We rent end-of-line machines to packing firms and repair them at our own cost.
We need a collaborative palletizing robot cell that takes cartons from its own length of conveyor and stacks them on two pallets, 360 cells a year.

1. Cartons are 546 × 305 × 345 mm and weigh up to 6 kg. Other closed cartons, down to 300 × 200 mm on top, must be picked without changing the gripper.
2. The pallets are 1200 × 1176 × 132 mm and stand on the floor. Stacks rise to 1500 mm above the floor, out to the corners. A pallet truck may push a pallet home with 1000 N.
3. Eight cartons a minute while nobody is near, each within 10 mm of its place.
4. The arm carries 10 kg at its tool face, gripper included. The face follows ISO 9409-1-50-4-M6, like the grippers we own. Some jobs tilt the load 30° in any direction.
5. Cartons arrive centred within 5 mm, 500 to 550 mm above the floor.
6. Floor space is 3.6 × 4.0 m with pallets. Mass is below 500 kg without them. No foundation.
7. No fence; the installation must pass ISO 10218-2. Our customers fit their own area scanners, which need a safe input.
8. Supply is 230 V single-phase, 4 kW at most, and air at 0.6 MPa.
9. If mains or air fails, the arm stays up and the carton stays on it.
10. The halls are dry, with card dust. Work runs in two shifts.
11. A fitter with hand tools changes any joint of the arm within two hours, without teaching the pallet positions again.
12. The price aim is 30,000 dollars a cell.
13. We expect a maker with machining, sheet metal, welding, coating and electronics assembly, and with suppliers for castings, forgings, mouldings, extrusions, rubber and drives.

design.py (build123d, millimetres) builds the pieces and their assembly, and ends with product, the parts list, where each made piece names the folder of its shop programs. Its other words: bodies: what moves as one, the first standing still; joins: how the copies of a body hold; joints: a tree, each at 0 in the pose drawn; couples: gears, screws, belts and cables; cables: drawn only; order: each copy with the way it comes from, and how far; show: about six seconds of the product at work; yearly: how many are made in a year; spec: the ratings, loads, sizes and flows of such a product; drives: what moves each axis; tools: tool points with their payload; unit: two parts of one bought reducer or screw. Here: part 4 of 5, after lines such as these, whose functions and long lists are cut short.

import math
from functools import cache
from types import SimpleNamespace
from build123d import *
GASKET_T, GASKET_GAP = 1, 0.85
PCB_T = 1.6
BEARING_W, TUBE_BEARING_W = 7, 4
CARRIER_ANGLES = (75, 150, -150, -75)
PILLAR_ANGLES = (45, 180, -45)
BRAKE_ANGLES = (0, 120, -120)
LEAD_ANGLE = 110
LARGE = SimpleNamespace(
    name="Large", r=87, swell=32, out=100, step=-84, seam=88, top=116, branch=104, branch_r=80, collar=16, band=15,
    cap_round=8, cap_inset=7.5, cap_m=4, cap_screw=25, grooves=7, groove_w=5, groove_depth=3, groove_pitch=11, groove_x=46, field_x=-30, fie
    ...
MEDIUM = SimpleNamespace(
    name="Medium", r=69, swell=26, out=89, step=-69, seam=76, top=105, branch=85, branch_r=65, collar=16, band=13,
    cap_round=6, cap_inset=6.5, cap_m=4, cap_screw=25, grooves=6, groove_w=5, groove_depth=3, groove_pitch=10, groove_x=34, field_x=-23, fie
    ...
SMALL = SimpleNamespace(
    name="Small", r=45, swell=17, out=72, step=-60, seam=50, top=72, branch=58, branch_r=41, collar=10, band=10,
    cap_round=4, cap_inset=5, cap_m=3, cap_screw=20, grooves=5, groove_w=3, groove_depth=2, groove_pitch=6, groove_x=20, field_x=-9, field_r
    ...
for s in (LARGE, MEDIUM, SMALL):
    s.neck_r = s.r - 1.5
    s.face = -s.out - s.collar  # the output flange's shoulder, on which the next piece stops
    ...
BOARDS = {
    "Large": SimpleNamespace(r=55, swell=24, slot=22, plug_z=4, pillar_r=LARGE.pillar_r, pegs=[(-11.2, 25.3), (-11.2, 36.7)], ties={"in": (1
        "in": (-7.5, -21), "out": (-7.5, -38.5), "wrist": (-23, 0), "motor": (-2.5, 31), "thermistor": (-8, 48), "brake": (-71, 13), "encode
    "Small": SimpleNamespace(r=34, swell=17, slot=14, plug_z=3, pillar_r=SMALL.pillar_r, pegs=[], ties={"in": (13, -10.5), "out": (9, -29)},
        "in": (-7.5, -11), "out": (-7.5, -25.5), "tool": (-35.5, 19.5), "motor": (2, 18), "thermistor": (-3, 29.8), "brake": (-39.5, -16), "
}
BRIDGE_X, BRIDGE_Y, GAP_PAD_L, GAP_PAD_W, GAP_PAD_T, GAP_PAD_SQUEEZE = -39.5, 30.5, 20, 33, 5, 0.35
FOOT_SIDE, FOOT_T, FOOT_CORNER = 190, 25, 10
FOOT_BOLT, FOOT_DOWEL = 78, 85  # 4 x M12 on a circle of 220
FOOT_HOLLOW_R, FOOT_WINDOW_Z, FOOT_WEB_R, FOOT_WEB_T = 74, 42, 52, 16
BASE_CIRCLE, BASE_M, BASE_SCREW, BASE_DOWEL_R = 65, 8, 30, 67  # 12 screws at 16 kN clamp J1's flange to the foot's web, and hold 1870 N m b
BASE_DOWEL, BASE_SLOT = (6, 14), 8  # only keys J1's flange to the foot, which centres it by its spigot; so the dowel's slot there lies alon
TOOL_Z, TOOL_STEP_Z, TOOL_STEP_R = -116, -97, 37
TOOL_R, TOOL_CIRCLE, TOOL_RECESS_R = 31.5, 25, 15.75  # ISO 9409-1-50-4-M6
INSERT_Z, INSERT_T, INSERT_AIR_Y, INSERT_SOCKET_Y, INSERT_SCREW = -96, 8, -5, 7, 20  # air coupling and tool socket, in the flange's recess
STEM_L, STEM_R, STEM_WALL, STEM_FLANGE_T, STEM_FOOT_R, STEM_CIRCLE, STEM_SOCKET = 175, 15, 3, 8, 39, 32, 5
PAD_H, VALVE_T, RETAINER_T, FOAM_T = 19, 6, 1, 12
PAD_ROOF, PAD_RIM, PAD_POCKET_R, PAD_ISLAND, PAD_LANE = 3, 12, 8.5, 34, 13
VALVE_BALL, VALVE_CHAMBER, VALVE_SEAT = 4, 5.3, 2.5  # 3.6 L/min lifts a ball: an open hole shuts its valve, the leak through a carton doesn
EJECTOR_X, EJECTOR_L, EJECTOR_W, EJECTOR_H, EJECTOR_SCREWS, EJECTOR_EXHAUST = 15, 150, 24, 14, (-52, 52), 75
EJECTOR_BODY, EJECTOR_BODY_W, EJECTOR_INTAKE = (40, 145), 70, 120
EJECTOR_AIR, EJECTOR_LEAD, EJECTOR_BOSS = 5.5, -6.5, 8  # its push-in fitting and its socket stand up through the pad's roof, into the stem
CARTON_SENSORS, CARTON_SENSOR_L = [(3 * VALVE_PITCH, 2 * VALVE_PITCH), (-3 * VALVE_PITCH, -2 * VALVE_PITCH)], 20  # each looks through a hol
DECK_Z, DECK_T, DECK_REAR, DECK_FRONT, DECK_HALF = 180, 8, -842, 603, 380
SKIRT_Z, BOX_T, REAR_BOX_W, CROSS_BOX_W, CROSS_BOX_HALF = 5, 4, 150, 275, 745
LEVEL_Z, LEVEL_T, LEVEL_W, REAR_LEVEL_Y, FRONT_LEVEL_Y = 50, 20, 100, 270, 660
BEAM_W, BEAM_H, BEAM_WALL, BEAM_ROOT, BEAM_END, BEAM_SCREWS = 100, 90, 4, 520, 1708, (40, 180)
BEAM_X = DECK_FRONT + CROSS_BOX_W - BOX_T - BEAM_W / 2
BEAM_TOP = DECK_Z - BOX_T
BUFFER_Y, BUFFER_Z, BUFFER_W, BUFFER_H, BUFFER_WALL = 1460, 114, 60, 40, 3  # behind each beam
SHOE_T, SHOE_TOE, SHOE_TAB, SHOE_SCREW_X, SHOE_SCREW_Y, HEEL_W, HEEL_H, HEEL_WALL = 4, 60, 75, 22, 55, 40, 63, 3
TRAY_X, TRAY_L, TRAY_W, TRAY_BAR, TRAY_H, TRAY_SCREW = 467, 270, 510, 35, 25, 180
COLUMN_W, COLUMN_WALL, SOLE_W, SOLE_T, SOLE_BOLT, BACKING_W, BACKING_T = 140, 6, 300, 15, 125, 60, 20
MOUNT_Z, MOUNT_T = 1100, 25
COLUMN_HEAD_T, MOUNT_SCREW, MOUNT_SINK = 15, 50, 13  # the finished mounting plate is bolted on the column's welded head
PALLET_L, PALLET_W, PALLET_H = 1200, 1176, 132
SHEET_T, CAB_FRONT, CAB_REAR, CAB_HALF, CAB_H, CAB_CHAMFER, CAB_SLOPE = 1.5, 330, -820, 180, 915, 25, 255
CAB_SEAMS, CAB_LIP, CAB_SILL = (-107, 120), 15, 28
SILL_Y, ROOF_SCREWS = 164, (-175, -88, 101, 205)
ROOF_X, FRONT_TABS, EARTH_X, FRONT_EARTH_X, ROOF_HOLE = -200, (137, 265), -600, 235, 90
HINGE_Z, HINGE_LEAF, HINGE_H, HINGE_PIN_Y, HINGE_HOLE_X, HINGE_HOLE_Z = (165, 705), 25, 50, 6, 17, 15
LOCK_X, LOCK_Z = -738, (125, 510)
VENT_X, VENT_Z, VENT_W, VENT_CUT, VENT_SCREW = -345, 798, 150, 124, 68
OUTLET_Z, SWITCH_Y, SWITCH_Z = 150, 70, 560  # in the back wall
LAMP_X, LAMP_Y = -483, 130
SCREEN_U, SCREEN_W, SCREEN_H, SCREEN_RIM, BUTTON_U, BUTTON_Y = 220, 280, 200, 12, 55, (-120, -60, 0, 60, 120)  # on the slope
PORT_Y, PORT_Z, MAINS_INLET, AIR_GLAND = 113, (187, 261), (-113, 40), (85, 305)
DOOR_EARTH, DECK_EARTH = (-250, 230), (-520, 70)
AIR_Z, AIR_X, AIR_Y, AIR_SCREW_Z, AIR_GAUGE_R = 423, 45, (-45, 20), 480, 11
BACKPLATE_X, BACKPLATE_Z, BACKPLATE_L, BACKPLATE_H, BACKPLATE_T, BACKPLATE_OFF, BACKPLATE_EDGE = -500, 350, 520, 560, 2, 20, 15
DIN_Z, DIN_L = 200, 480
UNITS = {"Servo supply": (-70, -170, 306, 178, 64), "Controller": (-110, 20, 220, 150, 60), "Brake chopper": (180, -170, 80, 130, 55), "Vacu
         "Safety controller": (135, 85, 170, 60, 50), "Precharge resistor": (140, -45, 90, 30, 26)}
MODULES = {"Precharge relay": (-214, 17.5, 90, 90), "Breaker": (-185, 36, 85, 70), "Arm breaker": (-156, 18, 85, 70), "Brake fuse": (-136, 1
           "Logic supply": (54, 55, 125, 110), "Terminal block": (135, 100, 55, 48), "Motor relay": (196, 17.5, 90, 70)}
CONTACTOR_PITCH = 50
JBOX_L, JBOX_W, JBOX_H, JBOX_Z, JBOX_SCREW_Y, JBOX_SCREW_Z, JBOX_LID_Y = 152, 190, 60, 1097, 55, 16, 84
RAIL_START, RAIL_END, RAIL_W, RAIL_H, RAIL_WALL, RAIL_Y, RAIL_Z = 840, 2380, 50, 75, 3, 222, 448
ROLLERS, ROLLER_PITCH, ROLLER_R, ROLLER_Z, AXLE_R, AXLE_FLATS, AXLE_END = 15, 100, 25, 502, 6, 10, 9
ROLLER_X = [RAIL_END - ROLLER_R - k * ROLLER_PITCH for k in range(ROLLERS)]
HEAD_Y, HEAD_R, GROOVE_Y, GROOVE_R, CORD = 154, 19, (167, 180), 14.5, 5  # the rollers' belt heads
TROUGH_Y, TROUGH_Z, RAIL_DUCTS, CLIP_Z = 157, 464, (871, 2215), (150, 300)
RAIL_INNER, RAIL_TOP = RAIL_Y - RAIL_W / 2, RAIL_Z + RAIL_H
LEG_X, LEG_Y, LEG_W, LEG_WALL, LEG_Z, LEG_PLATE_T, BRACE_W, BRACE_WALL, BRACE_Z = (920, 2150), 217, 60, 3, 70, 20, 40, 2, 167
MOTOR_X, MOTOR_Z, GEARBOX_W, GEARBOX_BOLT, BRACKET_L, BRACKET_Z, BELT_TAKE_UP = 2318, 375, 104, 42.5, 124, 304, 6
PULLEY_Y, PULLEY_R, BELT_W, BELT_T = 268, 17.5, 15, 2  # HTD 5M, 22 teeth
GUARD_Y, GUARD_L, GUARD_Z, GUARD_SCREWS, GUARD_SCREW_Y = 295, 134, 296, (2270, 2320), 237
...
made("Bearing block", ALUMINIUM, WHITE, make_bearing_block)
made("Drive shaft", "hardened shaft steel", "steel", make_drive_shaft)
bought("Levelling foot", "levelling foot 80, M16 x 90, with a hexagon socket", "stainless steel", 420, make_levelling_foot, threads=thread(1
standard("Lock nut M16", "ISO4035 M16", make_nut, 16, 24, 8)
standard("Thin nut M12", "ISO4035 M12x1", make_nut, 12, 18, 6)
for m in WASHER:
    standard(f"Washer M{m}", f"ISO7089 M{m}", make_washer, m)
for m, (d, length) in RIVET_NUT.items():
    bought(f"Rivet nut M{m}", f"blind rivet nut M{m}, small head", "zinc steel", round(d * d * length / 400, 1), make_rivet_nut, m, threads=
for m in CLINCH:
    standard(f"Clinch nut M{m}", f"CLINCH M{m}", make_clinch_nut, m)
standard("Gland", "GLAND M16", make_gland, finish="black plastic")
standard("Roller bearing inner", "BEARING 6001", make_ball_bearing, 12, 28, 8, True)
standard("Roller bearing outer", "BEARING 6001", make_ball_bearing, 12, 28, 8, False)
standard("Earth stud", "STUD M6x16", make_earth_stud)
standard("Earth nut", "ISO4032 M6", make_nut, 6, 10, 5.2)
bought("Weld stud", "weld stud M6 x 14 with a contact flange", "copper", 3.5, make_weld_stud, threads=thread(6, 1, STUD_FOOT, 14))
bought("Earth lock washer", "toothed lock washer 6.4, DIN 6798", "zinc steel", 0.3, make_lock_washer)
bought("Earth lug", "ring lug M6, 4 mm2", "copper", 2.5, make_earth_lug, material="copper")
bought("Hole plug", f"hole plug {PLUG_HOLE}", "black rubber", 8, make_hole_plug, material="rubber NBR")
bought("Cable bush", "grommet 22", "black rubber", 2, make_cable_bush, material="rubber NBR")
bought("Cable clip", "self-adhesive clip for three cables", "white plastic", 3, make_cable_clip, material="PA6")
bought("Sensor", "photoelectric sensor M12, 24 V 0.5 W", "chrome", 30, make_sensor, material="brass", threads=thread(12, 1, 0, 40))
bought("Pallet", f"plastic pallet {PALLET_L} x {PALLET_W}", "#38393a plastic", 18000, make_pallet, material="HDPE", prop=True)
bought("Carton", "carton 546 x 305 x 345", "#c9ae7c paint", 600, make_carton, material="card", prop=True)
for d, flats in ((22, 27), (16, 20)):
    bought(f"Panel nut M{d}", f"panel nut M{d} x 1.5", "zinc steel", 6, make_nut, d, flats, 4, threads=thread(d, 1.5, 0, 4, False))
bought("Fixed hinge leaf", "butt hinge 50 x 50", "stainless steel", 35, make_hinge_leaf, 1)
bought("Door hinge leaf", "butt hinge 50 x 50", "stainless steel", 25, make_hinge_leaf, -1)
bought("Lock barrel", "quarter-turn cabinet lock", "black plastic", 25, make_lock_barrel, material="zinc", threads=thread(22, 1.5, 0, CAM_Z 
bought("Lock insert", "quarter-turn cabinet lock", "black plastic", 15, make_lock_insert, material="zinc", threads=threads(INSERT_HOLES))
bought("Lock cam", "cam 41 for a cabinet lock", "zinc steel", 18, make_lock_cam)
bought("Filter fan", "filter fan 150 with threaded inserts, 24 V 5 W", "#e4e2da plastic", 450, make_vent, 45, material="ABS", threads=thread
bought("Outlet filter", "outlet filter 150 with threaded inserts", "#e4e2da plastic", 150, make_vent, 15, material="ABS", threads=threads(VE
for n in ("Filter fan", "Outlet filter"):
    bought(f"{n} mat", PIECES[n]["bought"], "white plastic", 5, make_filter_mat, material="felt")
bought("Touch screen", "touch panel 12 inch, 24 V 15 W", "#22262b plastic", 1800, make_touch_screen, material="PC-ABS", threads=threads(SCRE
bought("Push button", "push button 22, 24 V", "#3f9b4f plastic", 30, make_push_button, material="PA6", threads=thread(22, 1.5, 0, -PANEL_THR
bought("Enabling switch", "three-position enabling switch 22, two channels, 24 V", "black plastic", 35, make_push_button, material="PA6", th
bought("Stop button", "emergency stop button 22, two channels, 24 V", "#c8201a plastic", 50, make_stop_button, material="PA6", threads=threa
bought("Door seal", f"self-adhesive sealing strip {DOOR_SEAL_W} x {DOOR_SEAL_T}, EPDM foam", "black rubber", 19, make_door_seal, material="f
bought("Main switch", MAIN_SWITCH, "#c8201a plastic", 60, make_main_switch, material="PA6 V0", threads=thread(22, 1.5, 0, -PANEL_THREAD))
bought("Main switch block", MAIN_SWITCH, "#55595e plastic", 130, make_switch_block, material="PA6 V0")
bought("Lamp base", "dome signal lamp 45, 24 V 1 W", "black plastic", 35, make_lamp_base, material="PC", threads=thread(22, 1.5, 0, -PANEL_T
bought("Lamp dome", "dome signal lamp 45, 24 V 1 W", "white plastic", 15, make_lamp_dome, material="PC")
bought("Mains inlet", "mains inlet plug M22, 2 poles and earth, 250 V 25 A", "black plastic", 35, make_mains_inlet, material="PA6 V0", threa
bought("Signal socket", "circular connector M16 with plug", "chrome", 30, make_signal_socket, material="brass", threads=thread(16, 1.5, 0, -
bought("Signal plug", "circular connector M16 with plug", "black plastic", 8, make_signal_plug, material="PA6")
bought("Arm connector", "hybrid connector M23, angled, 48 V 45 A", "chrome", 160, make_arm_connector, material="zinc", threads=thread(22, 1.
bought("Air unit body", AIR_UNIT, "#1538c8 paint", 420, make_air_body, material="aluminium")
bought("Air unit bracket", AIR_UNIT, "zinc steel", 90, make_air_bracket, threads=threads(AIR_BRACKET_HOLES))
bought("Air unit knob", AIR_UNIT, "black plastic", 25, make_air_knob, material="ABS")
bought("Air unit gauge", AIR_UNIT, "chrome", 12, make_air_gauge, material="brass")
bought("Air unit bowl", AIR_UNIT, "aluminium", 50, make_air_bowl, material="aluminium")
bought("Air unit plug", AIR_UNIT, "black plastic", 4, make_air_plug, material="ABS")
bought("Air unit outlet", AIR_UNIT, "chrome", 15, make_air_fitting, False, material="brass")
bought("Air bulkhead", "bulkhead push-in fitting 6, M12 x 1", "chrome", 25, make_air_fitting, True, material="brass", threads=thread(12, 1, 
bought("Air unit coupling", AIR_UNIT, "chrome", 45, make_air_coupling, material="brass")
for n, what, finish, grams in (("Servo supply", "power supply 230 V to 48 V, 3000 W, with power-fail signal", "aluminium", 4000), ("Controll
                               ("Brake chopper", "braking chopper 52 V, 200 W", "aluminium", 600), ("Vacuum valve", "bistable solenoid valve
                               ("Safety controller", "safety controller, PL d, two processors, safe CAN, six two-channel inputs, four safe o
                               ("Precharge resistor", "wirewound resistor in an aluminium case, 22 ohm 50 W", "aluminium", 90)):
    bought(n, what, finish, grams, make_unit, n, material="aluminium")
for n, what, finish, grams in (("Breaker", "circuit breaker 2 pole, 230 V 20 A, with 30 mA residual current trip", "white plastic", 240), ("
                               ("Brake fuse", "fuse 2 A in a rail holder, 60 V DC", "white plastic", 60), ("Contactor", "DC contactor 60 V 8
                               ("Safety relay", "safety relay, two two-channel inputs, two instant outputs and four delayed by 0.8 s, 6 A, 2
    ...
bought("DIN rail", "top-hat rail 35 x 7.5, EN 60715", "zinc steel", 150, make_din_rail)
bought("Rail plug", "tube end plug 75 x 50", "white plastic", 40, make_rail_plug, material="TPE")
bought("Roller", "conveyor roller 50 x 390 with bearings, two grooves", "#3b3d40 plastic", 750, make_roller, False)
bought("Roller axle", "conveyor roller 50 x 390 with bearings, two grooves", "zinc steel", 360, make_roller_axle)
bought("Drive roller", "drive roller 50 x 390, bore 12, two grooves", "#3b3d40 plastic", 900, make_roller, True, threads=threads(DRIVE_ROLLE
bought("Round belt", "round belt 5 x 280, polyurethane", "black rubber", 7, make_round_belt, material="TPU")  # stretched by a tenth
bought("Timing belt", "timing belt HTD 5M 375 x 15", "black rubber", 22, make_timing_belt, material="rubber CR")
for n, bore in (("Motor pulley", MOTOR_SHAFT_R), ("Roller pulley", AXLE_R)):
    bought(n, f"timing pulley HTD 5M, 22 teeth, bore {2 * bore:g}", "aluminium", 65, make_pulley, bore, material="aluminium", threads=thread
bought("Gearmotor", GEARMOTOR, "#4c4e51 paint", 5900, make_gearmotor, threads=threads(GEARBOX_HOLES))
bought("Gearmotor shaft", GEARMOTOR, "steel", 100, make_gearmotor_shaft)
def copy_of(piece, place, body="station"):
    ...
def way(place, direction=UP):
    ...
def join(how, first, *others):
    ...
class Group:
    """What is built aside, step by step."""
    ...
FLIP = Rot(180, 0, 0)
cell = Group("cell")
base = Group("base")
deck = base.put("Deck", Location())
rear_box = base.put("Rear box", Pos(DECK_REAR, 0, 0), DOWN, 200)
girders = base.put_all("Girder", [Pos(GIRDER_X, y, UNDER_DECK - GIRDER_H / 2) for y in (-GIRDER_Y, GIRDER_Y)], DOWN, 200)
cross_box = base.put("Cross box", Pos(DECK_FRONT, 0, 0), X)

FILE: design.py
join("weld", cross_box, *girders, *base.put_all("Front level plate", [Pos(DECK_FRONT + CROSS_BOX_W / 2, y, LEVEL_Z) for _, y in FRONT_LEVELS], DOWN, 80))
for box, piece, x, half in ((rear_box, "Rear box end", DECK_REAR, DECK_HALF), (cross_box, "Cross box end", DECK_FRONT, CROSS_BOX_HALF)):
    join("weld", box, base.put(piece, Pos(x, -half, 0), NEAR), base.put(piece, Pos(x, half - BOX_T, 0), Y))


def earth(group, place, body="station", fastener="Earth nut", **way_in):
    """Toothed washer, lug, and the nut or screw of an earth point whose seat lies at place. Gives the mouth of the lug."""
    for n, z in (("Earth lock washer", 0), ("Earth lug", LOCK_WASHER_T), (fastener, LOCK_WASHER_T + LUG_T)):
        group.drive(n, [place * Pos(0, 0, z)], body, 20, **way_in)
    return place * Pos(0, LUG_L, LOCK_WASHER_T + 3)


def set_rivet_nuts(group, tube, place, nuts):
    for m, places in nuts.items():
        join("crimp", tube, *group.drive(f"Rivet nut M{m}", [place * Pos(at) for at in places]))


DECK_LUG = earth(base, Pos(*DECK_EARTH, DECK_Z) * Rot(0, 0, 90), fastener=screw(6, 10))
base.put_all("Levelling foot", [Pos(x, y, 0) for x, y in REAR_LEVELS + FRONT_LEVELS], DOWN, 130)
base.drive("Lock nut M16", [Pos(x, y, LEVEL_Z + LEVEL_T) for x, y in REAR_LEVELS + FRONT_LEVELS], travel=130)
for side in (-1, 1):
    place = frame((DECK_FRONT, side * PALLET_SENSOR[0], PALLET_SENSOR[1]), z=X)
    base.put("Sensor", place, BACK, 60)
    base.drive("Thin nut M12", [place * Pos(0, 0, BOX_T)], travel=55, then=[[0, 0, -120]])
for box, places in ((deck, REAR_LEVELS), (cross_box, FRONT_LEVELS)):
    join("press", box, *base.put_all("Hole plug", [Pos(x, y, DECK_Z) for x, y in places], UP, 20))
join("press", deck, base.put("Cable bush", Pos(DUCT_X, 0, DECK_Z), UP, 20))
base.drive("Gland", [Pos(*DECK_GLAND, DECK_Z)])
for x, side in ((DECK_FRONT, BACK), (DECK_FRONT + CROSS_BOX_W, X)):
    join("press", cross_box, base.put("Cable bush", frame((x, DUCT_Y, DUCT_Z), z=side), side, 20))
cell.take(base)

# Pedestal
pedestal = Group("pedestal")
sole = pedestal.put("Pedestal sole", CABINET)
column = pedestal.put("Pedestal column", frame((0, 0, DECK_Z + SOLE_T), x=UP, z=X), UP)
join("weld", column, sole, pedestal.put("Pedestal head", Pos(0, 0, MOUNT_Z - MOUNT_T - COLUMN_HEAD_T), UP))
cell.take(pedestal, UP)
cell.drive(screw(12, 40), [Pos(x, y, DECK_Z + SOLE_T) for x, y in SOLE_BOLTS])
seat = Group("mounting plate")
join("press", seat.put("Mounting plate", Pos(0, 0, MOUNT_Z - MOUNT_T)), *seat.put_all(dowel(8, 20), [Pos(0, y, MOUNT_Z - 10) for y in (FOOT_DOWEL, -FOOT_DOWEL)], UP, 20))
cell.take(seat, UP)
cell.drive(screw(12, 25), [Pos(x, y, MOUNT_Z - MOUNT_SINK) for x, y in MOUNT_SCREWS])  # they hold 1600 N m about J1 by friction

# Tray frame
tray = Group("tray")
bars = [tray.put(f"{n} tray bar", Pos(TRAY_X, 0, DECK_Z + TRAY_H / 2) * Rot(0, 0, angle) * Pos(-length / 2, (TRAY_BAR - other) / 2), None if angle == 0 else UP)
        for n, angle, length, other in (("Short", 0, TRAY_L, TRAY_W), ("Long", 90, TRAY_W, TRAY_L), ("Short", 180, TRAY_L, TRAY_W), ("Long", 270, TRAY_W, TRAY_L))]
for a, b in zip(bars, bars[1:] + bars[:1]):
    join("weld", a, b)
cell.take(tray, UP, 40)
cell.drive(screw(6, 35, "Button"), [Pos(x, y, DECK_Z + TRAY_H) for x, y in TRAY_PLACES])

# Cabinet: its rear part is welded and coated, then fitted out
cabinet, FROM_BELOW = Group("cabinet"), dict(travel=60, then=[[0, 0, -1000]])
vent_side = cabinet.put("Vent side", CABINET)
join("weld", vent_side, *cabinet.put_all("Backplate spacer", [CABINET * BACKPLATE * Pos(x, y, -BACKPLATE_OFF) for x, y in BACKPLATE_SCREWS], Y))
back_shell = cabinet.put("Back shell", CABINET, Y)
door_frame = Group("door frame")
door_side = door_frame.put("Door side", CABINET)
join("weld", door_side, door_frame.put("Door jamb", CABINET, NEAR))
cabinet.take(door_frame, Y)
join("weld", back_shell, vent_side, door_side)


def roof_nuts(group, wall, start, end, sides):
    for x, y in ROOF_PLACES:
        if start < x < end and y / SILL_Y in sides:
            join("press", wall, *group.drive("Clinch nut M5", [CABINET * Pos(x, y, CAB_H - 2 * SHEET_T) * FLIP], then=[[0, -y / 4, 0]]))


def sill_earth(group, wall, x):
    point = CABINET * Pos(x, -SILL_Y, 0)
    join("press", wall, group.put("Earth stud", point, DOWN, 30))
    return earth(group, point * Pos(0, 0, SHEET_T), then=[[0, 50, 0], [0, 0, -80]])


def screw_sills(start, end, way_out):
    """The screws go down into the deck from inside the cabinet."""
    for x, y in SILL_PLACES:
        if start < x < end:
            cell.drive(screw(6, 8, "Button"), [CABINET * Pos(x, y, SHEET_T)], travel=40, then=[[0, -y / 4, 0], way_out])


roof_nuts(cabinet, door_side, CAB_REAR, CAB_SEAMS[0], [1])
roof_nuts(cabinet, vent_side, CAB_REAR, CAB_SEAMS[0], [-1])
CABINET_LUG = sill_earth(cabinet, vent_side, EARTH_X)


def behind(place, depth=SHEET_T):
    """The inner face of a panel, z pointing in."""
    return place * Pos(0, 0, -depth) * FLIP


def hinge_places(side):
    return [CABINET * frame(h["at"], z=Y) for h in hinge_holes(side)]


join("press", door_side, *cabinet.drive("Clinch nut M4", [behind(p) for p in hinge_places(1)]))
for n, place, places in (("Filter fan", VENT, square(VENT_SCREW, VENT_SCREW)), ("Outlet filter", OUTLET, square(VENT_SCREW, VENT_SCREW)), ("Touch screen", SLOPE * Pos(SCREEN_U, 0), [(u - SCREEN_U, y) for u, y in SCREEN_SCREWS])):
    cabinet.step([copy_of(part, CABINET * place) for part in (n, f"{n} mat") if part in PIECES], way(place))
    cabinet.drive(screw(4, 6, "Button"), [behind(CABINET * place * Pos(x, y)) for x, y in places], **FROM_BELOW)
BUTTONS = [CABINET * SLOPE * Pos(BUTTON_U, y) for y in BUTTON_Y]
LAMPS = [CABINET * Pos(LAMP_X, y, CAB_H) for y in (-LAMP_Y, LAMP_Y)]
SWITCH = CABINET * frame((CAB_REAR, SWITCH_Y, SWITCH_Z), x=Y, z=BACK)
cabinet.put("Stop button", BUTTONS[0], way(SLOPE))
cabinet.put_all("Push button", BUTTONS[1:-1], way(SLOPE))  # start, pause, reset
cabinet.put("Enabling switch", BUTTONS[-1], way(SLOPE))
for place in LAMPS:
    cabinet.step([copy_of(n, place) for n in ("Lamp base", "Lamp dome")], UP)
cabinet.put("Main switch", SWITCH, BACK)
cabinet.drive("Panel nut M22", [behind(p) for p in (*BUTTONS, *LAMPS, SWITCH)], **FROM_BELOW)
cabinet.put("Main switch block", SWITCH, path=[[40, 0, 0], [0, 0, -1000]])
gear_plate = Group("backplate")
ON_BACKPLATE = CABINET * BACKPLATE * Pos(0, 0, BACKPLATE_T)
join("press", gear_plate.put("Backplate", CABINET * BACKPLATE), *gear_plate.drive("Clinch nut M4", [CABINET * BACKPLATE * Pos(x, y) * FLIP for x, y in BACKPLATE_NUTS]))
for n, (x, y, *_) in UNITS.items():
    gear_plate.put(n, ON_BACKPLATE * Pos(x, y), Y)
gear_plate.drive(screw(4, 6, "Button"), [ON_BACKPLATE * Pos(x, y, 2) for n in UNITS for x, y in unit_screws(n)])
din_rail = gear_plate.put("DIN rail", ON_BACKPLATE * Pos(0, DIN_Z), Y)
gear_plate.drive(screw(4, 6, "Button"), [ON_BACKPLATE * Pos(x, DIN_Z, 1) for x in DIN_SCREWS])

for n, (x, *_) in MODULES.items():
    join("snap", din_rail, *gear_plate.put_all(n, [ON_BACKPLATE * Pos(x + k * CONTACTOR_PITCH, DIN_Z) for k in range(2 if n == "Contactor" else 1)], Y))
cabinet.take(gear_plate, Y, 400)
cabinet.drive(screw(6, 10, "Button"), [ON_BACKPLATE * Pos(x, y) for x, y in BACKPLATE_SCREWS])

# Door: its locks need a tool, and all terminals behind it are finger-safe
leaf = Group("door")
door = leaf.put("Door", CABINET, body="door")
join("press", door, *leaf.drive("Clinch nut M4", [behind(p) for p in hinge_places(-1)], "door"))
join("glue", door, leaf.put("Door seal", CABINET, NEAR, 30, "door"))
DOOR_STUD = CABINET * frame((DOOR_EARTH[0], CAB_HALF - SHEET_T, DOOR_EARTH[1]), x=BACK, z=NEAR)
join("weld", door, leaf.put("Weld stud", DOOR_STUD, NEAR, 20, "door"))
DOOR_LUG = earth(leaf, DOOR_STUD * Pos(0, 0, STUD_FOOT), "door")
LOCKS = {f"{n} lock": CABINET * frame((LOCK_X, CAB_HALF, z), x=BACK, z=Y) for n, z in zip(("lower", "upper"), LOCK_Z)}
for n, place in LOCKS.items():
    leaf.step([copy_of("Lock barrel", place, "door"), copy_of("Lock insert", place, n)], Y)
    leaf.drive("Panel nut M22", [behind(place)], "door")
cabinet.take(leaf, Y)
for z in HINGE_Z:
    cabinet.step([copy_of(n, CABINET * Pos(HINGE_X, CAB_HALF + HINGE_PIN_Y, z), body) for n, body in (("Fixed hinge leaf", "station"), ("Door hinge leaf", "door"))], Y)
for side, body in ((1, "station"), (-1, "door")):
    cabinet.drive(screw(4, 8, "Button"), [p * Pos(0, 0, 3) for p in hinge_places(side)], body)
for n, place in LOCKS.items():
    cabinet.put("Lock cam", place, body=n, path=[[0, -60, 0], [0, 0, -1000]])
    cabinet.drive(screw(5, 6, "Button"), [behind(place, CAM_T - CAM_Z)], n, **FROM_BELOW)
cell.take(cabinet, UP, 1000)
screw_sills(CAB_REAR, CAB_SEAMS[0], [1300, 0, 0])

# The front shell is fitted out too; when all is wired, the middle panels and the roof plate shut the cabinet
front = Group("front shell")
front_shell = front.put("Front shell", CABINET)
roof_nuts(front, front_shell, CAB_SEAMS[1], CAB_FRONT, [1, -1])
FRONT_LUG = sill_earth(front, front_shell, FRONT_EARTH_X)
*SOCKETS, INLET, GLAND = (CABINET * frame((CAB_FRONT, y, z), z=X) for y, z in (*PORTS, MAINS_INLET, AIR_GLAND))
for place in SOCKETS:
    front.step([copy_of(n, place) for n in ("Signal socket", "Signal plug")], X)
front.put("Gland", GLAND, X)
front.put("Mains inlet", INLET, X)
front.drive("Panel nut M22", [behind(INLET)], travel=250)
front.drive("Panel nut M16", [behind(p) for p in (*SOCKETS, GLAND)], travel=250)
AIR = CABINET * Pos(CAB_FRONT + AIR_X, 0, AIR_Z)
front.step([copy_of(n, AIR * place) for n, place in (
    ("Air unit body", Location()), ("Air unit bracket", Location()), ("Air unit knob", Pos(0, AIR_Y[0], AIR_HALF + 2)), *(("Air unit bowl", Pos(0, y, -AIR_HALF)) for y in AIR_Y),
    ("Air unit plug", Pos(0, AIR_Y[1], AIR_HALF)), ("Air unit plug", Pos(0, AIR_Y[0], -AIR_HALF - 88) * FLIP), ("Air unit coupling", frame((0, AIR_Y[0] - 28, 0), z=NEAR)),
    ("Air unit outlet", frame((0, AIR_Y[1] + 28, 0), z=Y)), ("Air unit gauge", frame((26, AIR_Y[0], 0), z=X)))], X)
front.drive(screw(5, 6, "Button"), [behind(CABINET * frame((CAB_FRONT, y, z), z=X)) for y, z in AIR_SCREWS], travel=250)
cell.take(front, UP, 1000)
screw_sills(CAB_SEAMS[1], CAB_FRONT, [0, 0, 1000])
for n, side, place in (("far", 1, CABINET), ("near", -1, CABINET * Pos(sum(CAB_SEAMS), 0, 0) * Rot(0, 0, 180))):
    middle = Group(f"{n} middle panel")
    roof_nuts(middle, middle.put("Middle panel", place), *CAB_SEAMS, [side])
    cell.take(middle, (0, side, 0))
screw_sills(*CAB_SEAMS, [0, 0, 1000])
front_top = cell.put("Front top", CABINET, UP)
cell.drive(screw(5, 10, "Button"), [CABINET * Pos(x, y, CAB_H) for x, y in ROOF_PLACES])
join("glue", front_top, cell.put("Roof seal", CABINET * Pos(0, 0, CAB_H), UP, 30))


def press_key(group, spigot, s, place, body):
    """The dowel of a spigot whose shoulder lies at place."""
    join("press", spigot, group.put(dowel(*s.key), place * frame((s.socket_r + s.key_out, 0, -s.key_z), z=BACK), way(place, X), 15, body))


def build_joint(j):
    """A joint is built and run in as a module. Its zero is taught there, from the flange's dowel and the socket's notch, and kept on its board."""
    s, n, at, out, c = j.s, j.s.name, j.at, j.output_at, j.copy
    group, rear, front, far = Group(j.name), way(at), way(at, DOWN), s.top + s.out

    def put(piece, side, body=j.case, place=None, into=group):
        c[piece] = into.put(f"{n} {piece}", place or (out if body == j.output else at), side, far, body)
        return c[piece]

    def pair(first, second, side, place=at, bodies=(j.case, j.rotor), into=group):
        c[first], c[second] = (copy_of(f"{n} {piece}", out if body == j.output else place, body) for piece, body in zip((first, second), bodies))
        return into.step([c[first], c[second]], side, far)

    housing_copy = put("housing", None)
    join("glue", housing_copy, put("stator", rear))
    join("press", housing_copy, put("shaft seal", front, place=at * Pos(0, 0, s.web + s.shaft_seal) * FLIP))
    spindle = Group(f"{j.name} motor shaft")  # each bearing is pressed on by its inner ring, with the shaft's other end on the anvil
    shaft = put("motor shaft", None, j.rotor, into=spindle)
    outer, inner = pair("shaft bearing outer", "shaft bearing inner", front, at * Pos(0, 0, s.web_top - BEARING_W), into=spindle)
    join("glue", shaft, put("rotor", rear, j.rotor, into=spindle))
    rear_outer, rear_inner = pair("shaft bearing outer", "shaft bearing inner", rear, at * Pos(0, 0, s.rear_bearing), into=spindle)
    group.take(spindle, rear, far)  # it slips in on a mandrel through its bore, which keeps the magnets off the stator
    join("glue", housing_copy, outer)
    join("press", shaft, inner, rear_inner, put("wave generator", front, j.rotor))
    join("press", c["wave generator"], put("tube seal", front, j.rotor, at * Pos(0, 0, s.wave_z) * FLIP))
    put("wave washer", rear, place=at * Pos(0, 0, s.rear_bearing + BEARING_W))
    join("glue", put("carrier", rear), rear_outer)  # the compound cures with the wave washer's preload on the ring
    join("press", c["carrier"], put("lead sleeve", rear, place=at * Pos(polar(lead_circle(s), LEAD_ANGLE))))
    group.drive(screw(s.carrier_m, 16), [at * Pos(polar(s.carrier_circle, a, s.brake_z)) for a in CARRIER_ANGLES], j.case)
    clocked = out * Rot(0, 0, TOOL_TURN if j is J6 else 0)
    put("circular spline", front)
    put("flexspline", front, j.output, clocked)
    c["cross"] = group.step([copy_of(f"{n} output bearing outer", at, j.case), copy_of(f"{n} output bearing inner", clocked, j.output)], front, far)
    group.drive(screw(s.ring_m, s.ring_screw), [at * Pos(polar(s.outer_circle, a, s.cross_z + s.ring_sink)) * FLIP for a in spaced(s.screws)], j.case)
    join("press", housing_copy, put("output seal", front, place=at * Pos(0, 0, -s.out)))
    pinned = Group(f"{j.name} flange")
    c["flange"] = pinned.put({"J1": "Base flange", "J6": "Tool flange"}.get(j.name, f"{n} output flange"), out, body=j.output)
    if j is J1:
        join("press", c["flange"], pinned.put(dowel(*BASE_DOWEL), out * Pos(BASE_DOWEL_R, 0, s.face - s.spigot - BASE_DOWEL[1] / 2), front, 15, j.output))
    elif j is not J6:
        press_key(pinned, c["flange"], s, out * Pos(0, 0, s.face), j.output)
    group.take(pinned, front)
    ring_z, boss_z = flange_grips(s)
    group.drive(screw(s.ring_m, s.inner_screw), [clocked * Pos(polar(s.inner_circle, a, ring_z)) * FLIP for a in spaced(s.screws)], j.output)
    group.drive(screw(s.boss_m, s.boss_screw), [clocked * Pos(polar(s.boss_circle, a, boss_z)) * FLIP for a in spaced(8)], j.output)
    for pin in group.put_all("Spring pin {}x{}".format(*s.pin), [clocked * Pos(polar(s.pin_circle, a, boss_z)) for a in PIN_ANGLES], front, 70, j.output):  # driven in once the screws are tight
        join("press", pin, c["flange"], c["flexspline"])
    tube = put("cable tube", rear, j.output)
    join("glue", tube, c["flange"])  # it cures with its far end in the read head's bearing, and comes out with the flange for service
    pair("brake", "brake disc", rear)
    group.drive(screw(3, s.brake_screw), [at * Pos(polar(s.brake_circle, a, s.brake_z + s.brake_h)) for a in BRAKE_ANGLES], j.case)
    join("press", shaft, put("motor encoder ring", rear, j.rotor))
    pillars = [at * Pos(polar(s.pillar_r, a)) for a in PILLAR_ANGLES]
    group.drive(f"Pillar M3x{s.pillar}", [p * Pos(0, 0, s.brake_z) for p in pillars], j.case)
    head, seat = Group(f"{j.name} read head"), at * Pos(0, 0, s.head_z)
    read_head = head.put(f"{n} read head", at, body=j.case)
    tube_outer, tube_inner = head.step([copy_of(f"{n} tube bearing outer", seat, j.case), copy_of(f"{n} tube bearing inner", seat, j.output)], front, 15)
    join("press", read_head, tube_outer)
    group.take(head, rear)
    join("press", tube, tube_inner, put("output encoder ring", rear, j.output), put("grommet", rear, j.output))
    group.drive(f"Pillar M3x{s.riser}", [p * Pos(0, 0, s.head_z + PCB_T) for p in pillars], j.case)
    c["board"] = group.put(f"{s.board} drive board", at * Pos(0, 0, s.board_z), rear, 60, j.case)
    group.drive(screw(3, 6), [p * Pos(0, 0, s.board_z + PCB_T) for p in pillars], j.case)
    return group


SOCKETS_OF_ARM = []


def screw_socket(s, place, body):
    """The ring of radial screws that holds a spigot in its socket."""
    cell.drive(screw(s.radial_m, s.radial_screw, "Countersunk"), [place * frame(Vector(h["at"]) + Vector(h["along"]) * SUNK, z=-Vector(h["along"])) for h in socket_holes(s)], body)
    SOCKETS_OF_ARM.append((s, place, body))


def build_link(name, body, tube, root, start, tip, end):
    """A tube with a collar bonded on each end; start and end are their sockets. It cures in a jig that holds the spigots in line and their dowels in one plane."""
    group, outward, collars = Group(name), way(start), []
    for collar, place in ((root, start), (tip, end)):
        pinned = Group(collar.lower())
        collars.append(pinned.put(collar, place, body=body))
        press_key(pinned, collars[-1], COLLARS[collar][0], place, body)
        if collar == tip:
            join("glue", group.put(tube, start, outward, 60, body), *collars)
        group.take(pinned, outward if collar == tip else None)
    cell.take(group, outward)


# Arm, from the foot out
shoulder = build_joint(J1)
shoulder.put("Foot", Pos(0, 0, MOUNT_Z), DOWN)
shoulder.drive(screw(BASE_M, BASE_SCREW), [Pos(polar(BASE_CIRCLE, a, MOUNT_Z + FOOT_WEB_Z)) * FLIP for a in spaced(LARGE.screws, 0.5)], travel=100)
cell.take(shoulder, UP)
for x, y in square(FOOT_BOLT, FOOT_BOLT):
    cell.drive(screw(12, 45), [Pos(x, y, MOUNT_Z + FOOT_T)], travel=48, then=[[x, y, 0]])
cell.put("Foot cover", Pos(0, 0, MOUNT_Z), Y, 40)
for length, z, _ in FOOT_COVER_SCREWS:
    cell.drive(screw(3, length, "Countersunk"), [frame((side * FOOT_COVER_X, FOOT_COVER_Y - SUNK, MOUNT_Z + z), z=Y) for side in (1, -1)])
junction = Group("connector box")
JBOX = Pos(FOOT_SIDE / 2, 0, JBOX_Z)
junction_box = junction.put("Connector box", JBOX)
for x, y in JBOX_LID_SCREWS:
    join("press", junction_box, *junction.drive("Clinch nut M4", [behind(JBOX * Pos(x, y, JBOX_WALL_Z))], then=[[0, -y / 2, 0], [0, 0, 60]]))
join("press", junction_box, junction.put("Cable bush", JBOX * frame((SHEET_T, 0, MOUNT_Z + FOOT_WINDOW_Z - JBOX_Z), z=X), path=[[20, 0, 0], [0, 0, 60]]))
join("press", junction_box, junction.put("Hole plug", JBOX * frame((JBOX_L, 0, JBOX_H / 2), z=X), X, 20))
junction.put("Arm connector", JBOX * Pos(JBOX_PLUG_X, 0, SHEET_T), UP)
junction.drive("Panel nut M22", [JBOX * Pos(JBOX_PLUG_X, 0, 0) * FLIP])
junction.put("Air bulkhead", JBOX * Pos(JBOX_PLUG_X, JBOX_AIR_Y, SHEET_T), UP)
junction.drive("Thin nut M12", [JBOX * Pos(JBOX_PLUG_X, JBOX_AIR_Y, 0) * FLIP], travel=40)
cell.take(junction, UP, 80)
cell.drive(screw(5, 10), [JBOX * frame((SHEET_T, y, JBOX_SCREW_Z), z=X) for y in (JBOX_SCREW_Y, -JBOX_SCREW_Y)])
cell.put("Connector lid", JBOX * Pos(JBOX_L / 2, 0, JBOX_WALL_Z), UP, 20)
cell.drive(screw(4, 6, "Button"), [JBOX * Pos(x, y, JBOX_H) for x, y in JBOX_LID_SCREWS])
cell.take(build_joint(J2), way(J2.at))
screw_socket(LARGE, J1.at * branch_frame(LARGE), J1.case)
build_link("upper arm link", "upper arm", "Upper tube", "Shoulder collar", J2.at * branch_frame(LARGE), "Elbow collar", J3.at * branch_frame(MEDIUM))
screw_socket(LARGE, J2.at * branch_frame(LARGE), J2.case)
cell.take(build_joint(J3), way(J3.at, BACK))
screw_socket(MEDIUM, J3.at * branch_frame(MEDIUM), J3.case)
cell.put("Forearm elbow", ELBOW, way(ELBOW), 60, "forearm")
screw_socket(MEDIUM, ELBOW * ELBOW_SOCKET, "forearm")
build_link("forearm link", "forearm", "Forearm tube", "Forearm collar", ELBOW * branch_frame(MEDIUM), "Wrist collar", J4.at * branch_frame(SMALL))
screw_socket(MEDIUM, ELBOW * branch_frame(MEDIUM), "forearm")
ELBOW_AIR = (-5, 4, 10)
UNION = ELBOW * frame((UNION_L, *ELBOW_AIR[1:]), z=X)  # it hangs on the air tube, under the elbow's cap
cell.put("Air union", UNION, body="forearm", path=[way(ELBOW, (-50, 0, 0)), way(ELBOW, (0, 0, 120))])
for j in (J4, J5, J6):
    cell.take(build_joint(j), way(j.at, BACK))
    screw_socket(SMALL, j.at * branch_frame(SMALL), j.case)
for j in (J1, J2, J3):
    join("glue", j.copy["board"], cell.put("Gap pad", j.at * Pos(BRIDGE_X, BRIDGE_Y, j.s.board_z + PCB_T), way(j.at), 40, j.case))
for s, place, body in [*((j.s, j.at, j.case) for j in AXES), (MEDIUM, ELBOW, "forearm")]:
    cell.put(f"{s.name} cap gasket", place * Pos(0, 0, s.seam - (GASKET_T - GASKET_GAP) / 2), way(place), 30, body)
    cell.put(f"{s.name} cap", place, way(place), 40, body)
    cell.drive(screw(s.cap_m, s.cap_screw), [place * Pos(x, y, s.cap_seat) for x, y in cap_screws(s)], body)
for s, place, body in SOCKETS_OF_ARM:
    cell.put(f"{s.name} band", place, body=body, in_place="opened")

# Gripper
FLANGE = TOOL * Pos(0, 0, TOOL_Z)
PAD = FLANGE * Pos(0, 0, -STEM_L - PAD_H)
VALVE = PAD * Pos(0, 0, -GASKET_GAP - VALVE_T)
join("press", J6.copy["flange"], cell.put(dowel(6, 14), FLANGE * Pos(TOOL_CIRCLE, 0, -6), DOWN, 20, "tool"))
insert, INSERT = Group("tool insert"), TOOL * Pos(0, 0, INSERT_Z)
COUPLING, TOOL_SOCKET = (INSERT * Pos(0, y, 0) * FLIP for y in (INSERT_AIR_Y, INSERT_SOCKET_Y))
insert.put("Tool insert", INSERT, body="tool")
insert.drive("Tool coupling", [COUPLING], "tool")
insert.step([copy_of(n, TOOL_SOCKET, "tool") for n in ("Tool socket", "Tool plug")], DOWN, 30)
cell.take(insert, DOWN, 50)
cell.drive(screw(4, INSERT_SCREW, "Set"), [INSERT * frame((0, TOOL_INSERT_R + INSERT_SCREW, INSERT_T / 2), z=Y)], "tool")
stem = Group("stem")
join("weld", stem.put("Stem tube", FLANGE * Pos(0, 0, -(STEM_L + STEM_TUBE_L) / 2), body="tool"), stem.put("Stem head", FLANGE * FLIP, UP, 20, "tool"), stem.put("Stem foot", FLANGE * Pos(0, 0, -STEM_L), DOWN, 20, "tool"))
cell.take(stem, DOWN, 30)
for a in spaced(4, 0.5):
    cell.drive(screw(6, 20), [FLANGE * Pos(polar(TOOL_CIRCLE, a, -STEM_FLANGE_T)) * FLIP], "tool", then=[polar(80, a)])
pad = Group("pad")
pad.put("Pad body", PAD, body="tool")
pad.put("Ejector gasket", PAD * Pos(0, 0, PAD_H - PAD_ROOF - (GASKET_T + GASKET_GAP) / 2), DOWN, 30, "tool")
EJECTOR = PAD * Pos(0, 0, PAD_H - PAD_ROOF - GASKET_GAP)
pad.put("Ejector", EJECTOR, DOWN, 30, "tool")
pad.drive(screw(4, 12, "Button"), [PAD * Pos(x, 0, PAD_H) for x in EJECTOR_SCREWS], "tool")
pad.put("Pad gasket", PAD * Pos(0, 0, -(GASKET_T + GASKET_GAP) / 2), DOWN, 20, "tool")
floor = Group("valve plate")
valve_plate = floor.put("Valve plate", VALVE, body="tool")
floor.drive("Carton sensor", [VALVE * Pos(x, y, VALVE_T) for x, y in CARTON_SENSORS], "tool")
pad.take(floor, DOWN, 30)
pad.drive(screw(4, 25, "Countersunk"), [PAD * Pos(x, y, PAD_H - SUNK) for x, y in PAD_SCREWS], "tool")
pad.put_all("Valve ball", [VALVE * Pos(x, y, math.sqrt((VALVE_BALL / 2) ** 2 - 1)) for x, y in VALVES], DOWN, 20, "tool")
join("glue", pad.put("Ball retainer", VALVE * Pos(0, 0, -RETAINER_T), DOWN, 20, "tool"), valve_plate, pad.put("Foam", VALVE * Pos(0, 0, -RETAINER_T - FOAM_T), DOWN, 20, "tool"))
cell.take(pad, DOWN, 30)
cell.drive(screw(6, 16), [PAD * Pos(polar(STEM_CIRCLE, a, PAD_H + STEM_FLANGE_T)) for a in spaced(4, 0.5)], "tool")

# Pallet stops
for n, side in (("near", -1), ("far", 1)):
    outward, end = (0, side, 0), frame((BEAM_X, side * BEAM_END, 0), x=(0, side, 0))
    beam, place = Group(f"{n} beam"), frame((BEAM_X, side * BEAM_ROOT, BEAM_TOP - BEAM_H / 2), x=outward)
    tube = beam.put("Stop beam", place)
    join("weld", tube, beam.put("Pallet buffer", Pos(DECK_FRONT, side * BUFFER_Y, BUFFER_Z), BACK))
    set_rivet_nuts(beam, tube, place, BEAM_NUTS)
    cell.take(beam, outward, 260)
    cell.drive(screw(8, 20, "Button"), [Pos(BEAM_X, side * (BEAM_ROOT + y), DECK_Z) for y in BEAM_SCREWS])
    shoe = Group(f"{n} shoe")
    join("weld", shoe.put("Beam shoe", end), shoe.put("Shoe heel", end * frame((-HEEL_W / 2, 0, 2 * SHOE_T), x=UP, z=X), (0, -side, 0)))
    cell.take(shoe, outward, 100)
    cell.drive(screw(6, 20, "Button"), [end * Pos(-SHOE_SCREW_Y, y, BEAM_TOP + SHOE_T) for y in (SHOE_SCREW_X, -SHOE_SCREW_X)])

# Conveyor
conveyor = Group("conveyor")
LEG_PLACES = [(x, y) for x in LEG_X for y in (-LEG_Y, LEG_Y)]
rails = [conveyor.put("Near rail", Pos(RAIL_START, -RAIL_Y, RAIL_MIDDLE))]
end_stop = conveyor.put("End stop", frame((STOP_X - STOP_T, 0, (STOP_TOP + RAIL_Z) / 2), x=Y, z=X), Y)
rails.append(conveyor.put("Drive rail", Pos(RAIL_START, RAIL_Y, RAIL_MIDDLE), Y))
legs = conveyor.put_all("Leg", [frame((x, y, LEG_Z + LEG_PLATE_T), x=UP, z=X) for x, y in LEG_PLACES], DOWN)
join("weld", end_stop, *rails)
join("weld", rails[0], *legs[::2])
join("weld", rails[1], *legs[1::2], conveyor.put("Motor bracket", Pos(MOTOR_X, MOTOR_Y, MOTOR_Z), DOWN), conveyor.put("Belt trough", Location(), UP, 80))
for k, x in enumerate(LEG_X):
    for z in (RAIL_Z - BRACE_W / 2 - 10, BRACE_Z):
        join("weld", conveyor.put("Cross brace", frame((x, -CROSS_BRACE_L / 2, z), x=Y), X if k else BACK), *legs[2 * k:2 * k + 2])
for k, y in enumerate((-LEG_Y, LEG_Y)):
    join("weld", conveyor.put("Stretcher", Pos(LEG_X[0] + LEG_W / 2, y, BRACE_Z), Y if k else NEAR), *legs[k::2])
for leg, leg_plate in zip(legs, conveyor.put_all("Leg plate", [Pos(x, y, LEG_Z) for x, y in LEG_PLACES], DOWN)):
    join("weld", leg, leg_plate)
for k, (x, y) in enumerate(LEG_PLACES, 1):
    foot = Group(f"conveyor foot {k}")
    foot.put("Levelling foot", Pos(x, y, 0))
    foot.put("Lock nut M16", Pos(x, y, LEG_Z - 8), UP, 90)
    conveyor.take(foot, DOWN, 130)
for rail, side in zip(rails, (-1, 1)):
    set_rivet_nuts(conveyor, rail, Pos(RAIL_START, side * RAIL_Y, RAIL_MIDDLE), rail_nuts(side))
conveyor.drive("Gland", [Pos(x, RAIL_Y, RAIL_Z) * FLIP for x in RAIL_DUCTS])
CONVEYOR_LUG = earth(conveyor, frame((STOP_X - STOP_T, *STOP_EARTH), x=UP, z=BACK), fastener=screw(6, 10))
join("glue", legs[1], *conveyor.put_all("Cable clip", [Pos(LEG_X[0], LEG_Y + LEG_W / 2, z) for z in CLIP_Z], Y, 20))
conveyor.put("Sensor", frame((STOP_X, 0, SENSOR_Z), z=BACK), BACK)
conveyor.drive("Thin nut M12", [frame((STOP_X - STOP_T, 0, SENSOR_Z), z=BACK)], travel=55)
ROLLER_AXES = [frame((x, 0, ROLLER_Z), x=X, z=Y) for x in ROLLER_X]
ROLLER_BODIES = [f"roller {k + 1}" for k in range(ROLLERS)]
drive_rings = []
for rail, side in zip(rails, (-1, 1)):
    join("press", rail, conveyor.put("Rail plug", Pos(RAIL_START, side * RAIL_Y, RAIL_MIDDLE), BACK, 20))
    block, place = Group(f"bearing block {len(drive_rings) + 1}"), Pos(ROLLER_X[0], side * RAIL_Y, BLOCK_Z) * Rot(0, 0, 90 - 90 * side)
    block_copy, seat = block.put("Bearing block", place), place * frame((0, -BLOCK_W / 2, BLOCK_BORE_Z), z=Y)
    outer, inner = block.step([copy_of("Roller bearing outer", seat), copy_of("Roller bearing inner", seat, ROLLER_BODIES[0])], (0, -side, 0), 20)
    join("press", block_copy, outer)
    drive_rings.append(inner)
    conveyor.take(block, X, 70)
    conveyor.drive(screw(6, 16, "Button"), [Pos(ROLLER_X[0], side * RAIL_Y, RAIL_Z) * FLIP])
roller_copies = [conveyor.put("Drive roller", ROLLER_AXES[0], UP, 80, ROLLER_BODIES[0])]
join("glue", conveyor.put("Drive shaft", ROLLER_AXES[0], Y, 520, ROLLER_BODIES[0]), *drive_rings)  # with a retaining compound that lets go for service
conveyor.drive(screw(6, 12, "Set"), [ROLLER_AXES[0] * frame((DRIVE_SHAFT_R + 12, 0, ROLLER_SCREW_Y), z=X)], ROLLER_BODIES[0])
for place, body in zip(ROLLER_AXES[1:], ROLLER_BODIES[1:]):
    roller_copies.append(conveyor.step([copy_of("Roller", place, body), copy_of("Roller axle", place)], UP, 80)[0])
round_belts = [conveyor.put("Round belt", place * Pos(-ROLLER_PITCH / 2, 0, GROOVE_Y[k % 2]), in_place="threaded") for k, place in enumerate(ROLLER_AXES[:-1])]
conveyor.put("Belt cover", Pos(RAIL_START + RAIL_L / 2, RAIL_INNER, RAIL_TOP), UP)
for side, z in ((-1, RAIL_TOP), (1, RAIL_TOP + SHEET_T)):
    guide = Pos(RAIL_START + RAIL_L / 2, side * RAIL_INNER, z) * Rot(0, 0, 90 - 90 * side)
    conveyor.put("Side guide", guide, UP)
    conveyor.drive("Washer M4", [guide * Pos(h["at"]) for h in GUIDE_HOLES], travel=60)
    conveyor.drive(screw(4, 20, "Button"), [guide * Pos(h["at"]) * Pos(0, 0, WASHER[4][2]) for h in GUIDE_HOLES])
gearmotor = conveyor.step([copy_of("Gearmotor", MOTOR_FACE), copy_of("Gearmotor shaft", MOTOR_FACE, "conveyor motor")], NEAR, 100)
conveyor.drive("Washer M6", [MOTOR_FACE * Pos(x, y, BOX_T) for x, y in GEARBOX_BOLTS], travel=60)
conveyor.drive(screw(6, 16), [MOTOR_FACE * Pos(x, y, BOX_T + WASHER[6][2]) for x, y in GEARBOX_BOLTS])
pulleys = []

for n, x, z, bore, body in (("Motor pulley", MOTOR_X, MOTOR_Z, MOTOR_SHAFT_R, "conveyor motor"), ("Roller pulley", ROLLER_X[0], ROLLER_Z, DRIVE_SHAFT_R, ROLLER_BODIES[0])):
    place = frame((x, PULLEY_Y, z), x=X, z=Y)
    pulleys.append(conveyor.put(n, place, Y, 50, body))
    conveyor.drive(screw(5, 8, "Set"), [place * frame((bore + 8, 0, HUB_SCREW_Z), z=X)], body)
timing_belt = conveyor.put("Timing belt", frame(((MOTOR_X + ROLLER_X[0]) / 2, PULLEY_Y, (MOTOR_Z + ROLLER_Z) / 2), x=(ROLLER_X[0] - MOTOR_X, 0, ROLLER_Z - MOTOR_Z), z=Y), in_place="threaded")
conveyor.put("Belt guard", Location(), Y, 80)
conveyor.drive(screw(5, 12, "Button"), [Pos(x, GUARD_SCREW_Y, RAIL_TOP + SHEET_T) for x in GUARD_SCREWS])
cell.take(conveyor, X, 1700)  # it stands on its own feet, and isn't fastened to the base

# What the cell works on
PALLET_X, PALLET_Y = DECK_FRONT - PALLET_L / 2, DECK_HALF + 4 + PALLET_W / 2
for side in (-1, 1):
    cell.put("Pallet", Pos(PALLET_X, side * PALLET_Y, 0), BACK, 1300)
cell.put("Carton", Pos(PICK_X, 0, CARTON_Z), X, 1400, "tool")

# ---------------------------------------------------------------- Cables and air tubes
CABLES = []
AIR_TUBE, BLUE, GREY, RED, YELLOW, EARTH = 6, "#2a6fd0 plastic", "#6d7074 plastic", "#c0281e plastic", "#e5c51c plastic", "#8fb52a plastic"
CABLE_BEND, ARM_CABLE, TOOL_LEAD = 3.1, 11, 3  # in the arm every bend has a radius of so many diameters
CORES = (RED, "black plastic", "#7a4fb0 plastic")  # 48 V, its return, and the bus cable
# The corners of each way under a cap, in the joint's frame. The three cores come out of the cable tube or the branch, and are tied down in front of their plugs.
# They lie loose in the tube, whose whole length takes the joint's twist.
WAYS = {
    "Large": SimpleNamespace(
        air=[(1, -4, 112), (33, 1, 94), (77, 7, 54), (120, 2, 4)], first_bend=58, motor=[(0, 75, 71), (47, 74, 88), (22, 31, 90)],
        tube=([(5, 5, 80), (26, -7, 101), (8, -25, 88)], [(-1, 7, 81), (20, 11, 95), (33, -18, 88)], [(-2, 2, 83), (36, 14, 114)]),
        branch=([(121, -7, 0), (86, -22, 29), (40, -42, 88)], [(123, -4, -6), (102, -9, 10), (43, -38, 89)], [(111, 0, -3), (62, -3, 94), (46, -9, 112)])),
    "Medium": SimpleNamespace(
        air=[(0, 4, 94), (41, -1, 77), (68, -7, 43), (100, -2, 4)], first_bend=59, motor=[(18, 45, 53), (54, 30, 50), (51, 31, 85)],
        tube=([(-5, 2, 81)], [(-2, -3, 81)], [(4, -4, 82), (38, -16, 97)]),
        branch=([(94, 7, 0), (83, 5, 7), (32, -6, 79), (14, -24, 81)], [(86, 4, -6), (61, -10, 46), (53, -22, 92), (4, -18, 81)], [(95, 0, -3), (62, -1, 55), (52, 3, 101)])),
    "Small": SimpleNamespace(
        air=[(-3, 0, 49), (26, 4, 77), (47, -3, -1)], first_bend=41, motor=[(11, 32, 38), (40, 12, 32), (31, 18, 63)], tool=[(2, -4, 60), (-29, 21, 67)],
        tube=([(2, -4, 60), (11, -21, 65), (6, -28, 58)], [(4, -2, 51), (9, -5, 63), (19, -25, 59)], [(0, 5, 62), (20, -8, 67)]),
        branch=([(61, 3, -4), (49, -1, -2), (41, -4, 3), (33, -17, 58)], [(73, 4, -1), (45, 6, 17), (18, -3, 54), (9, -8, 58)], [(59, -1, 4), (39, 8, 17), (36, 2, 70)])),
}
FOOT_CORNERS, FOOT_AIR = [(-4, 5, 0), (-7, 0, -4), (-2, -3, 0)], (4, 0, 5)  # under J1, from the level of the foot's window
ELBOW_CORNERS = [(3, 9, 1), (2, -1, -14), (4, -6, 16)]
COIL_R, COIL_STEPS, COIL_LEAD_IN = 11, 9, 12  # the gripper's tube and lead wind down the stem by quarter turns, so that it can be lowered by 30 to unplug them


def run(body, place, *points):
    """Points of a cable, each with its heading, given in the frame place."""
    return [[body, [round(v, 2) for v in (place * Pos(at)).position], way(place, Vector(heading).normalized())] for at, heading in points]


def backward(points):
    return [[body, at, [-v for v in heading]] for body, at, heading in points[::-1]]


def cable(d, finish, *parts):
    CABLES.append({"d": d, "finish": finish, "through": [point for part in parts for point in part]})


def corners(body, place, *points):
    return [(body, (place * Pos(at)).position) for at in points]


def laid(d, finish, *parts):
    """A cable that runs straight from corner to corner, and rounds each of them."""
    points = [point for part in parts for point in part]
    ways = [(b - a).normalized() for (_, a), (_, b) in zip(points, points[1:])]
    through = run(points[0][0], Location(), (points[0][1], ways[0]))
    for (body, at), a, b in zip(points[1:], ways, ways[1:]):
        half = math.radians(a.get_angle(b)) / 2
        reach, sag = CABLE_BEND * d * math.tan(half), CABLE_BEND * d * (1 / math.cos(half) - 1)
        apex = [(at + (b - a).normalized() * sag, a + b)] if half > math.pi / 8 else []
        through += run(body, Location(), (at - a * reach, a), *apex, (at + b * reach, b))
    cable(d, finish, through, run(points[-1][0], Location(), (points[-1][1], ways[-1])))


def socket(j, name, y=0.0, rise=1):
    """The mouth of a socket that lies on the board, or with rise = 2 the top of a plug that stands on it."""
    b = BOARDS[j.s.board]
    return Vector(*b.sockets[name]) + Vector(0, y, j.s.board_z + PCB_T + rise * b.plug_z)


def core_way(j, source, name, k, d):
    """Core k, from the tube or the branch to its plug."""
    side = (1 if name == "wrist" else -1) * (1, -1, 0)[k]
    plug = socket(j, name, side * (d / 2 + 1.4)) if side else socket(j, "bus in" if name == "in" else "bus out", rise=2)
    return corners(j.case, j.at, *getattr(WAYS[j.s.name], source)[k], plug)


def air_way(j):
    """Out of the cable tube, over the board and into the branch."""
    return corners(j.case, j.at, *WAYS[j.s.name].air)


def round_edge(j, name):
    """A lead rises past the board's edge beside the socket, and turns in to it."""
    b = BOARDS[j.s.board]
    outward = (Vector(*b.sockets[name]) + Vector(b.swell, 0)).normalized()
    return run(j.case, j.at, (outward * (b.r + 1.2) + Vector(-b.swell, 0, j.s.board_z), UP), (socket(j, name, rise=2), -outward))


def coil(start, end):
    """From a port in the tool flange to one on the ejector."""
    first, drop = math.degrees(math.atan2(start.Y, start.X)), (start.Z - end.Z - 2 * COIL_LEAD_IN) / COIL_STEPS
    turns = [polar(COIL_R, first + 90 * k, start.Z - COIL_LEAD_IN - k * drop) for k in range(1, COIL_STEPS)]
    return corners("tool", TOOL, start, start - (0, 0, COIL_LEAD_IN), *turns, end + (0, 0, COIL_LEAD_IN), end)


WINDOW = Pos(0, 0, MOUNT_Z + FOOT_WINDOW_Z)
for k, finish in enumerate(CORES):
    large, medium, small = (s.bus if k == 2 else s.core for s in (LARGE, MEDIUM, SMALL))
    _, y, z = FOOT_CORNERS[k]
    laid(large, finish, corners("station", WINDOW, (FOOT_SIDE / 2 + JBOX_PLUG_X - 30, y, z - 2), FOOT_CORNERS[k]), core_way(J1, "tube", "in", k, large))
    laid(large, finish, core_way(J1, "branch", "out", k, large)[::-1], core_way(J2, "tube", "in", k, large))
    laid(medium, finish, core_way(J2, "branch", "out", k, medium)[::-1], core_way(J3, "branch", "in", k, medium))
    laid(small, finish, core_way(J3, "tube", "wrist", k, small)[::-1], corners("forearm", ELBOW, ELBOW_CORNERS[k]), core_way(J4, "branch", "in", k, small))
    for a, b in ((J4, J5), (J5, J6)):
        laid(small, finish, core_way(a, "tube", "out", k, small)[::-1], core_way(b, "branch", "in", k, small))
TUBE_END, EJECTOR_TOP = SMALL.boss_z - SMALL.flange_t, EJECTOR.position.Z - PICK_Z + EJECTOR_BOSS
laid(TOOL_LEAD, GREY, corners(J6.case, J6.at, socket(J6, "tool", rise=2), *WAYS["Small"].tool[::-1]), corners("tool", TOOL, (0, 4, TUBE_END), (0, INSERT_SOCKET_Y, INSERT_Z + COUPLING_BACK)))
laid(TOOL_LEAD, GREY, coil(Vector(0, INSERT_SOCKET_Y, INSERT_Z - TOOL_PLUG_L), Vector(EJECTOR_LEAD, 0, EJECTOR_TOP)))
for (x, y), (port_x, port_y) in zip(CARTON_SENSORS, ((EJECTOR_INTAKE - 15, EJECTOR_BODY_W / 2), (EJECTOR_SCREWS[0] + 7, -EJECTOR_W / 2))):
    laid(2, GREY, corners("tool", VALVE * Pos(0, 0, VALVE_T + 10), (x + 3.5, y), (port_x, y), (port_x, port_y)))
for j in AXES:
    s, ways = j.s, WAYS[j.s.name]
    rise = [polar(lead_circle(s), LEAD_ANGLE, z) for z in (s.stator_z + s.stator_h, ways.first_bend)]
    laid(s.lead, "#d06a1c plastic", corners(j.case, j.at, *rise, *ways.motor, socket(j, "motor", rise=1 if s is SMALL else 1.5)))
    cable(1.5, "white plastic", run(j.case, j.at, (socket(j, "motor", rise=2), (1, 0.5, 0)), (socket(j, "thermistor", rise=2), (-1, 0.3, -0.3))))  # the motor lead's thermistor pair
    toward = Vector(*BOARDS[s.board].sockets["brake"]).normalized()
    cable(2, RED, run(j.case, j.at, (toward * s.brake_r + Vector(0, 0, s.brake_z + 6), toward)), round_edge(j, "brake"))
    cable(2, GREY, run(j.case, j.at, (polar(s.ring_r + 7.5, -LEAD_ANGLE, s.head_z + PCB_T + 2), polar(1, -LEAD_ANGLE))), round_edge(j, "encoder"))


def terminal(name, along=0.0, below=False, copy=0):
    """A terminal of a unit or module on the backplate, and the way that a wire leaves it."""
    if name in UNITS:
        x, y, _, height, depth = UNITS[name]
        return run("station", ON_BACKPLATE, ((x + along, y + height / 2 - 6, depth - 12), UP))
    x, _, height, depth = MODULES[name]
    return run("station", ON_BACKPLATE, ((x + copy * CONTACTOR_PITCH + along, DIN_Z + (height / 2 - 7) * (-1 if below else 1), 0.7 * depth), UP))


def in_cabinet(*points):
    return run("station", CABINET, *points)


def back_of(place, depth=30):
    """Arrives at the back of a part in a panel."""
    return run("station", place, ((0, 0, -depth), UP))


def link(d, finish, start, end):
    """A wire that bows out from one terminal to another."""
    (_, a, _), (_, b, _) = start[0], end[0]
    cable(d, finish, start, run("station", Location(), (((a[0] + b[0]) / 2, max(a[1], b[1], -70) + 45, (a[2] + b[2]) / 2), Vector(b) - Vector(a))), backward(end))


PAST_COLUMN = COLUMN_W / 2 + 30
cable(9, "black rubber", backward(back_of(INLET)), in_cabinet(((0, -PAST_COLUMN, 150), BACK), ((-300, -5, 200), (-1, 0.3, 0.3)), ((-660, SWITCH_Y + 12, 460), (-0.4, 0, 1))), back_of(SWITCH * Pos(12, 0), SWITCH_DEPTH))
cable(9, "black rubber", backward(back_of(SWITCH * Pos(-12, 0), SWITCH_DEPTH)), in_cabinet(((-480, 20, 520), X)), backward(terminal("Breaker", below=True)))
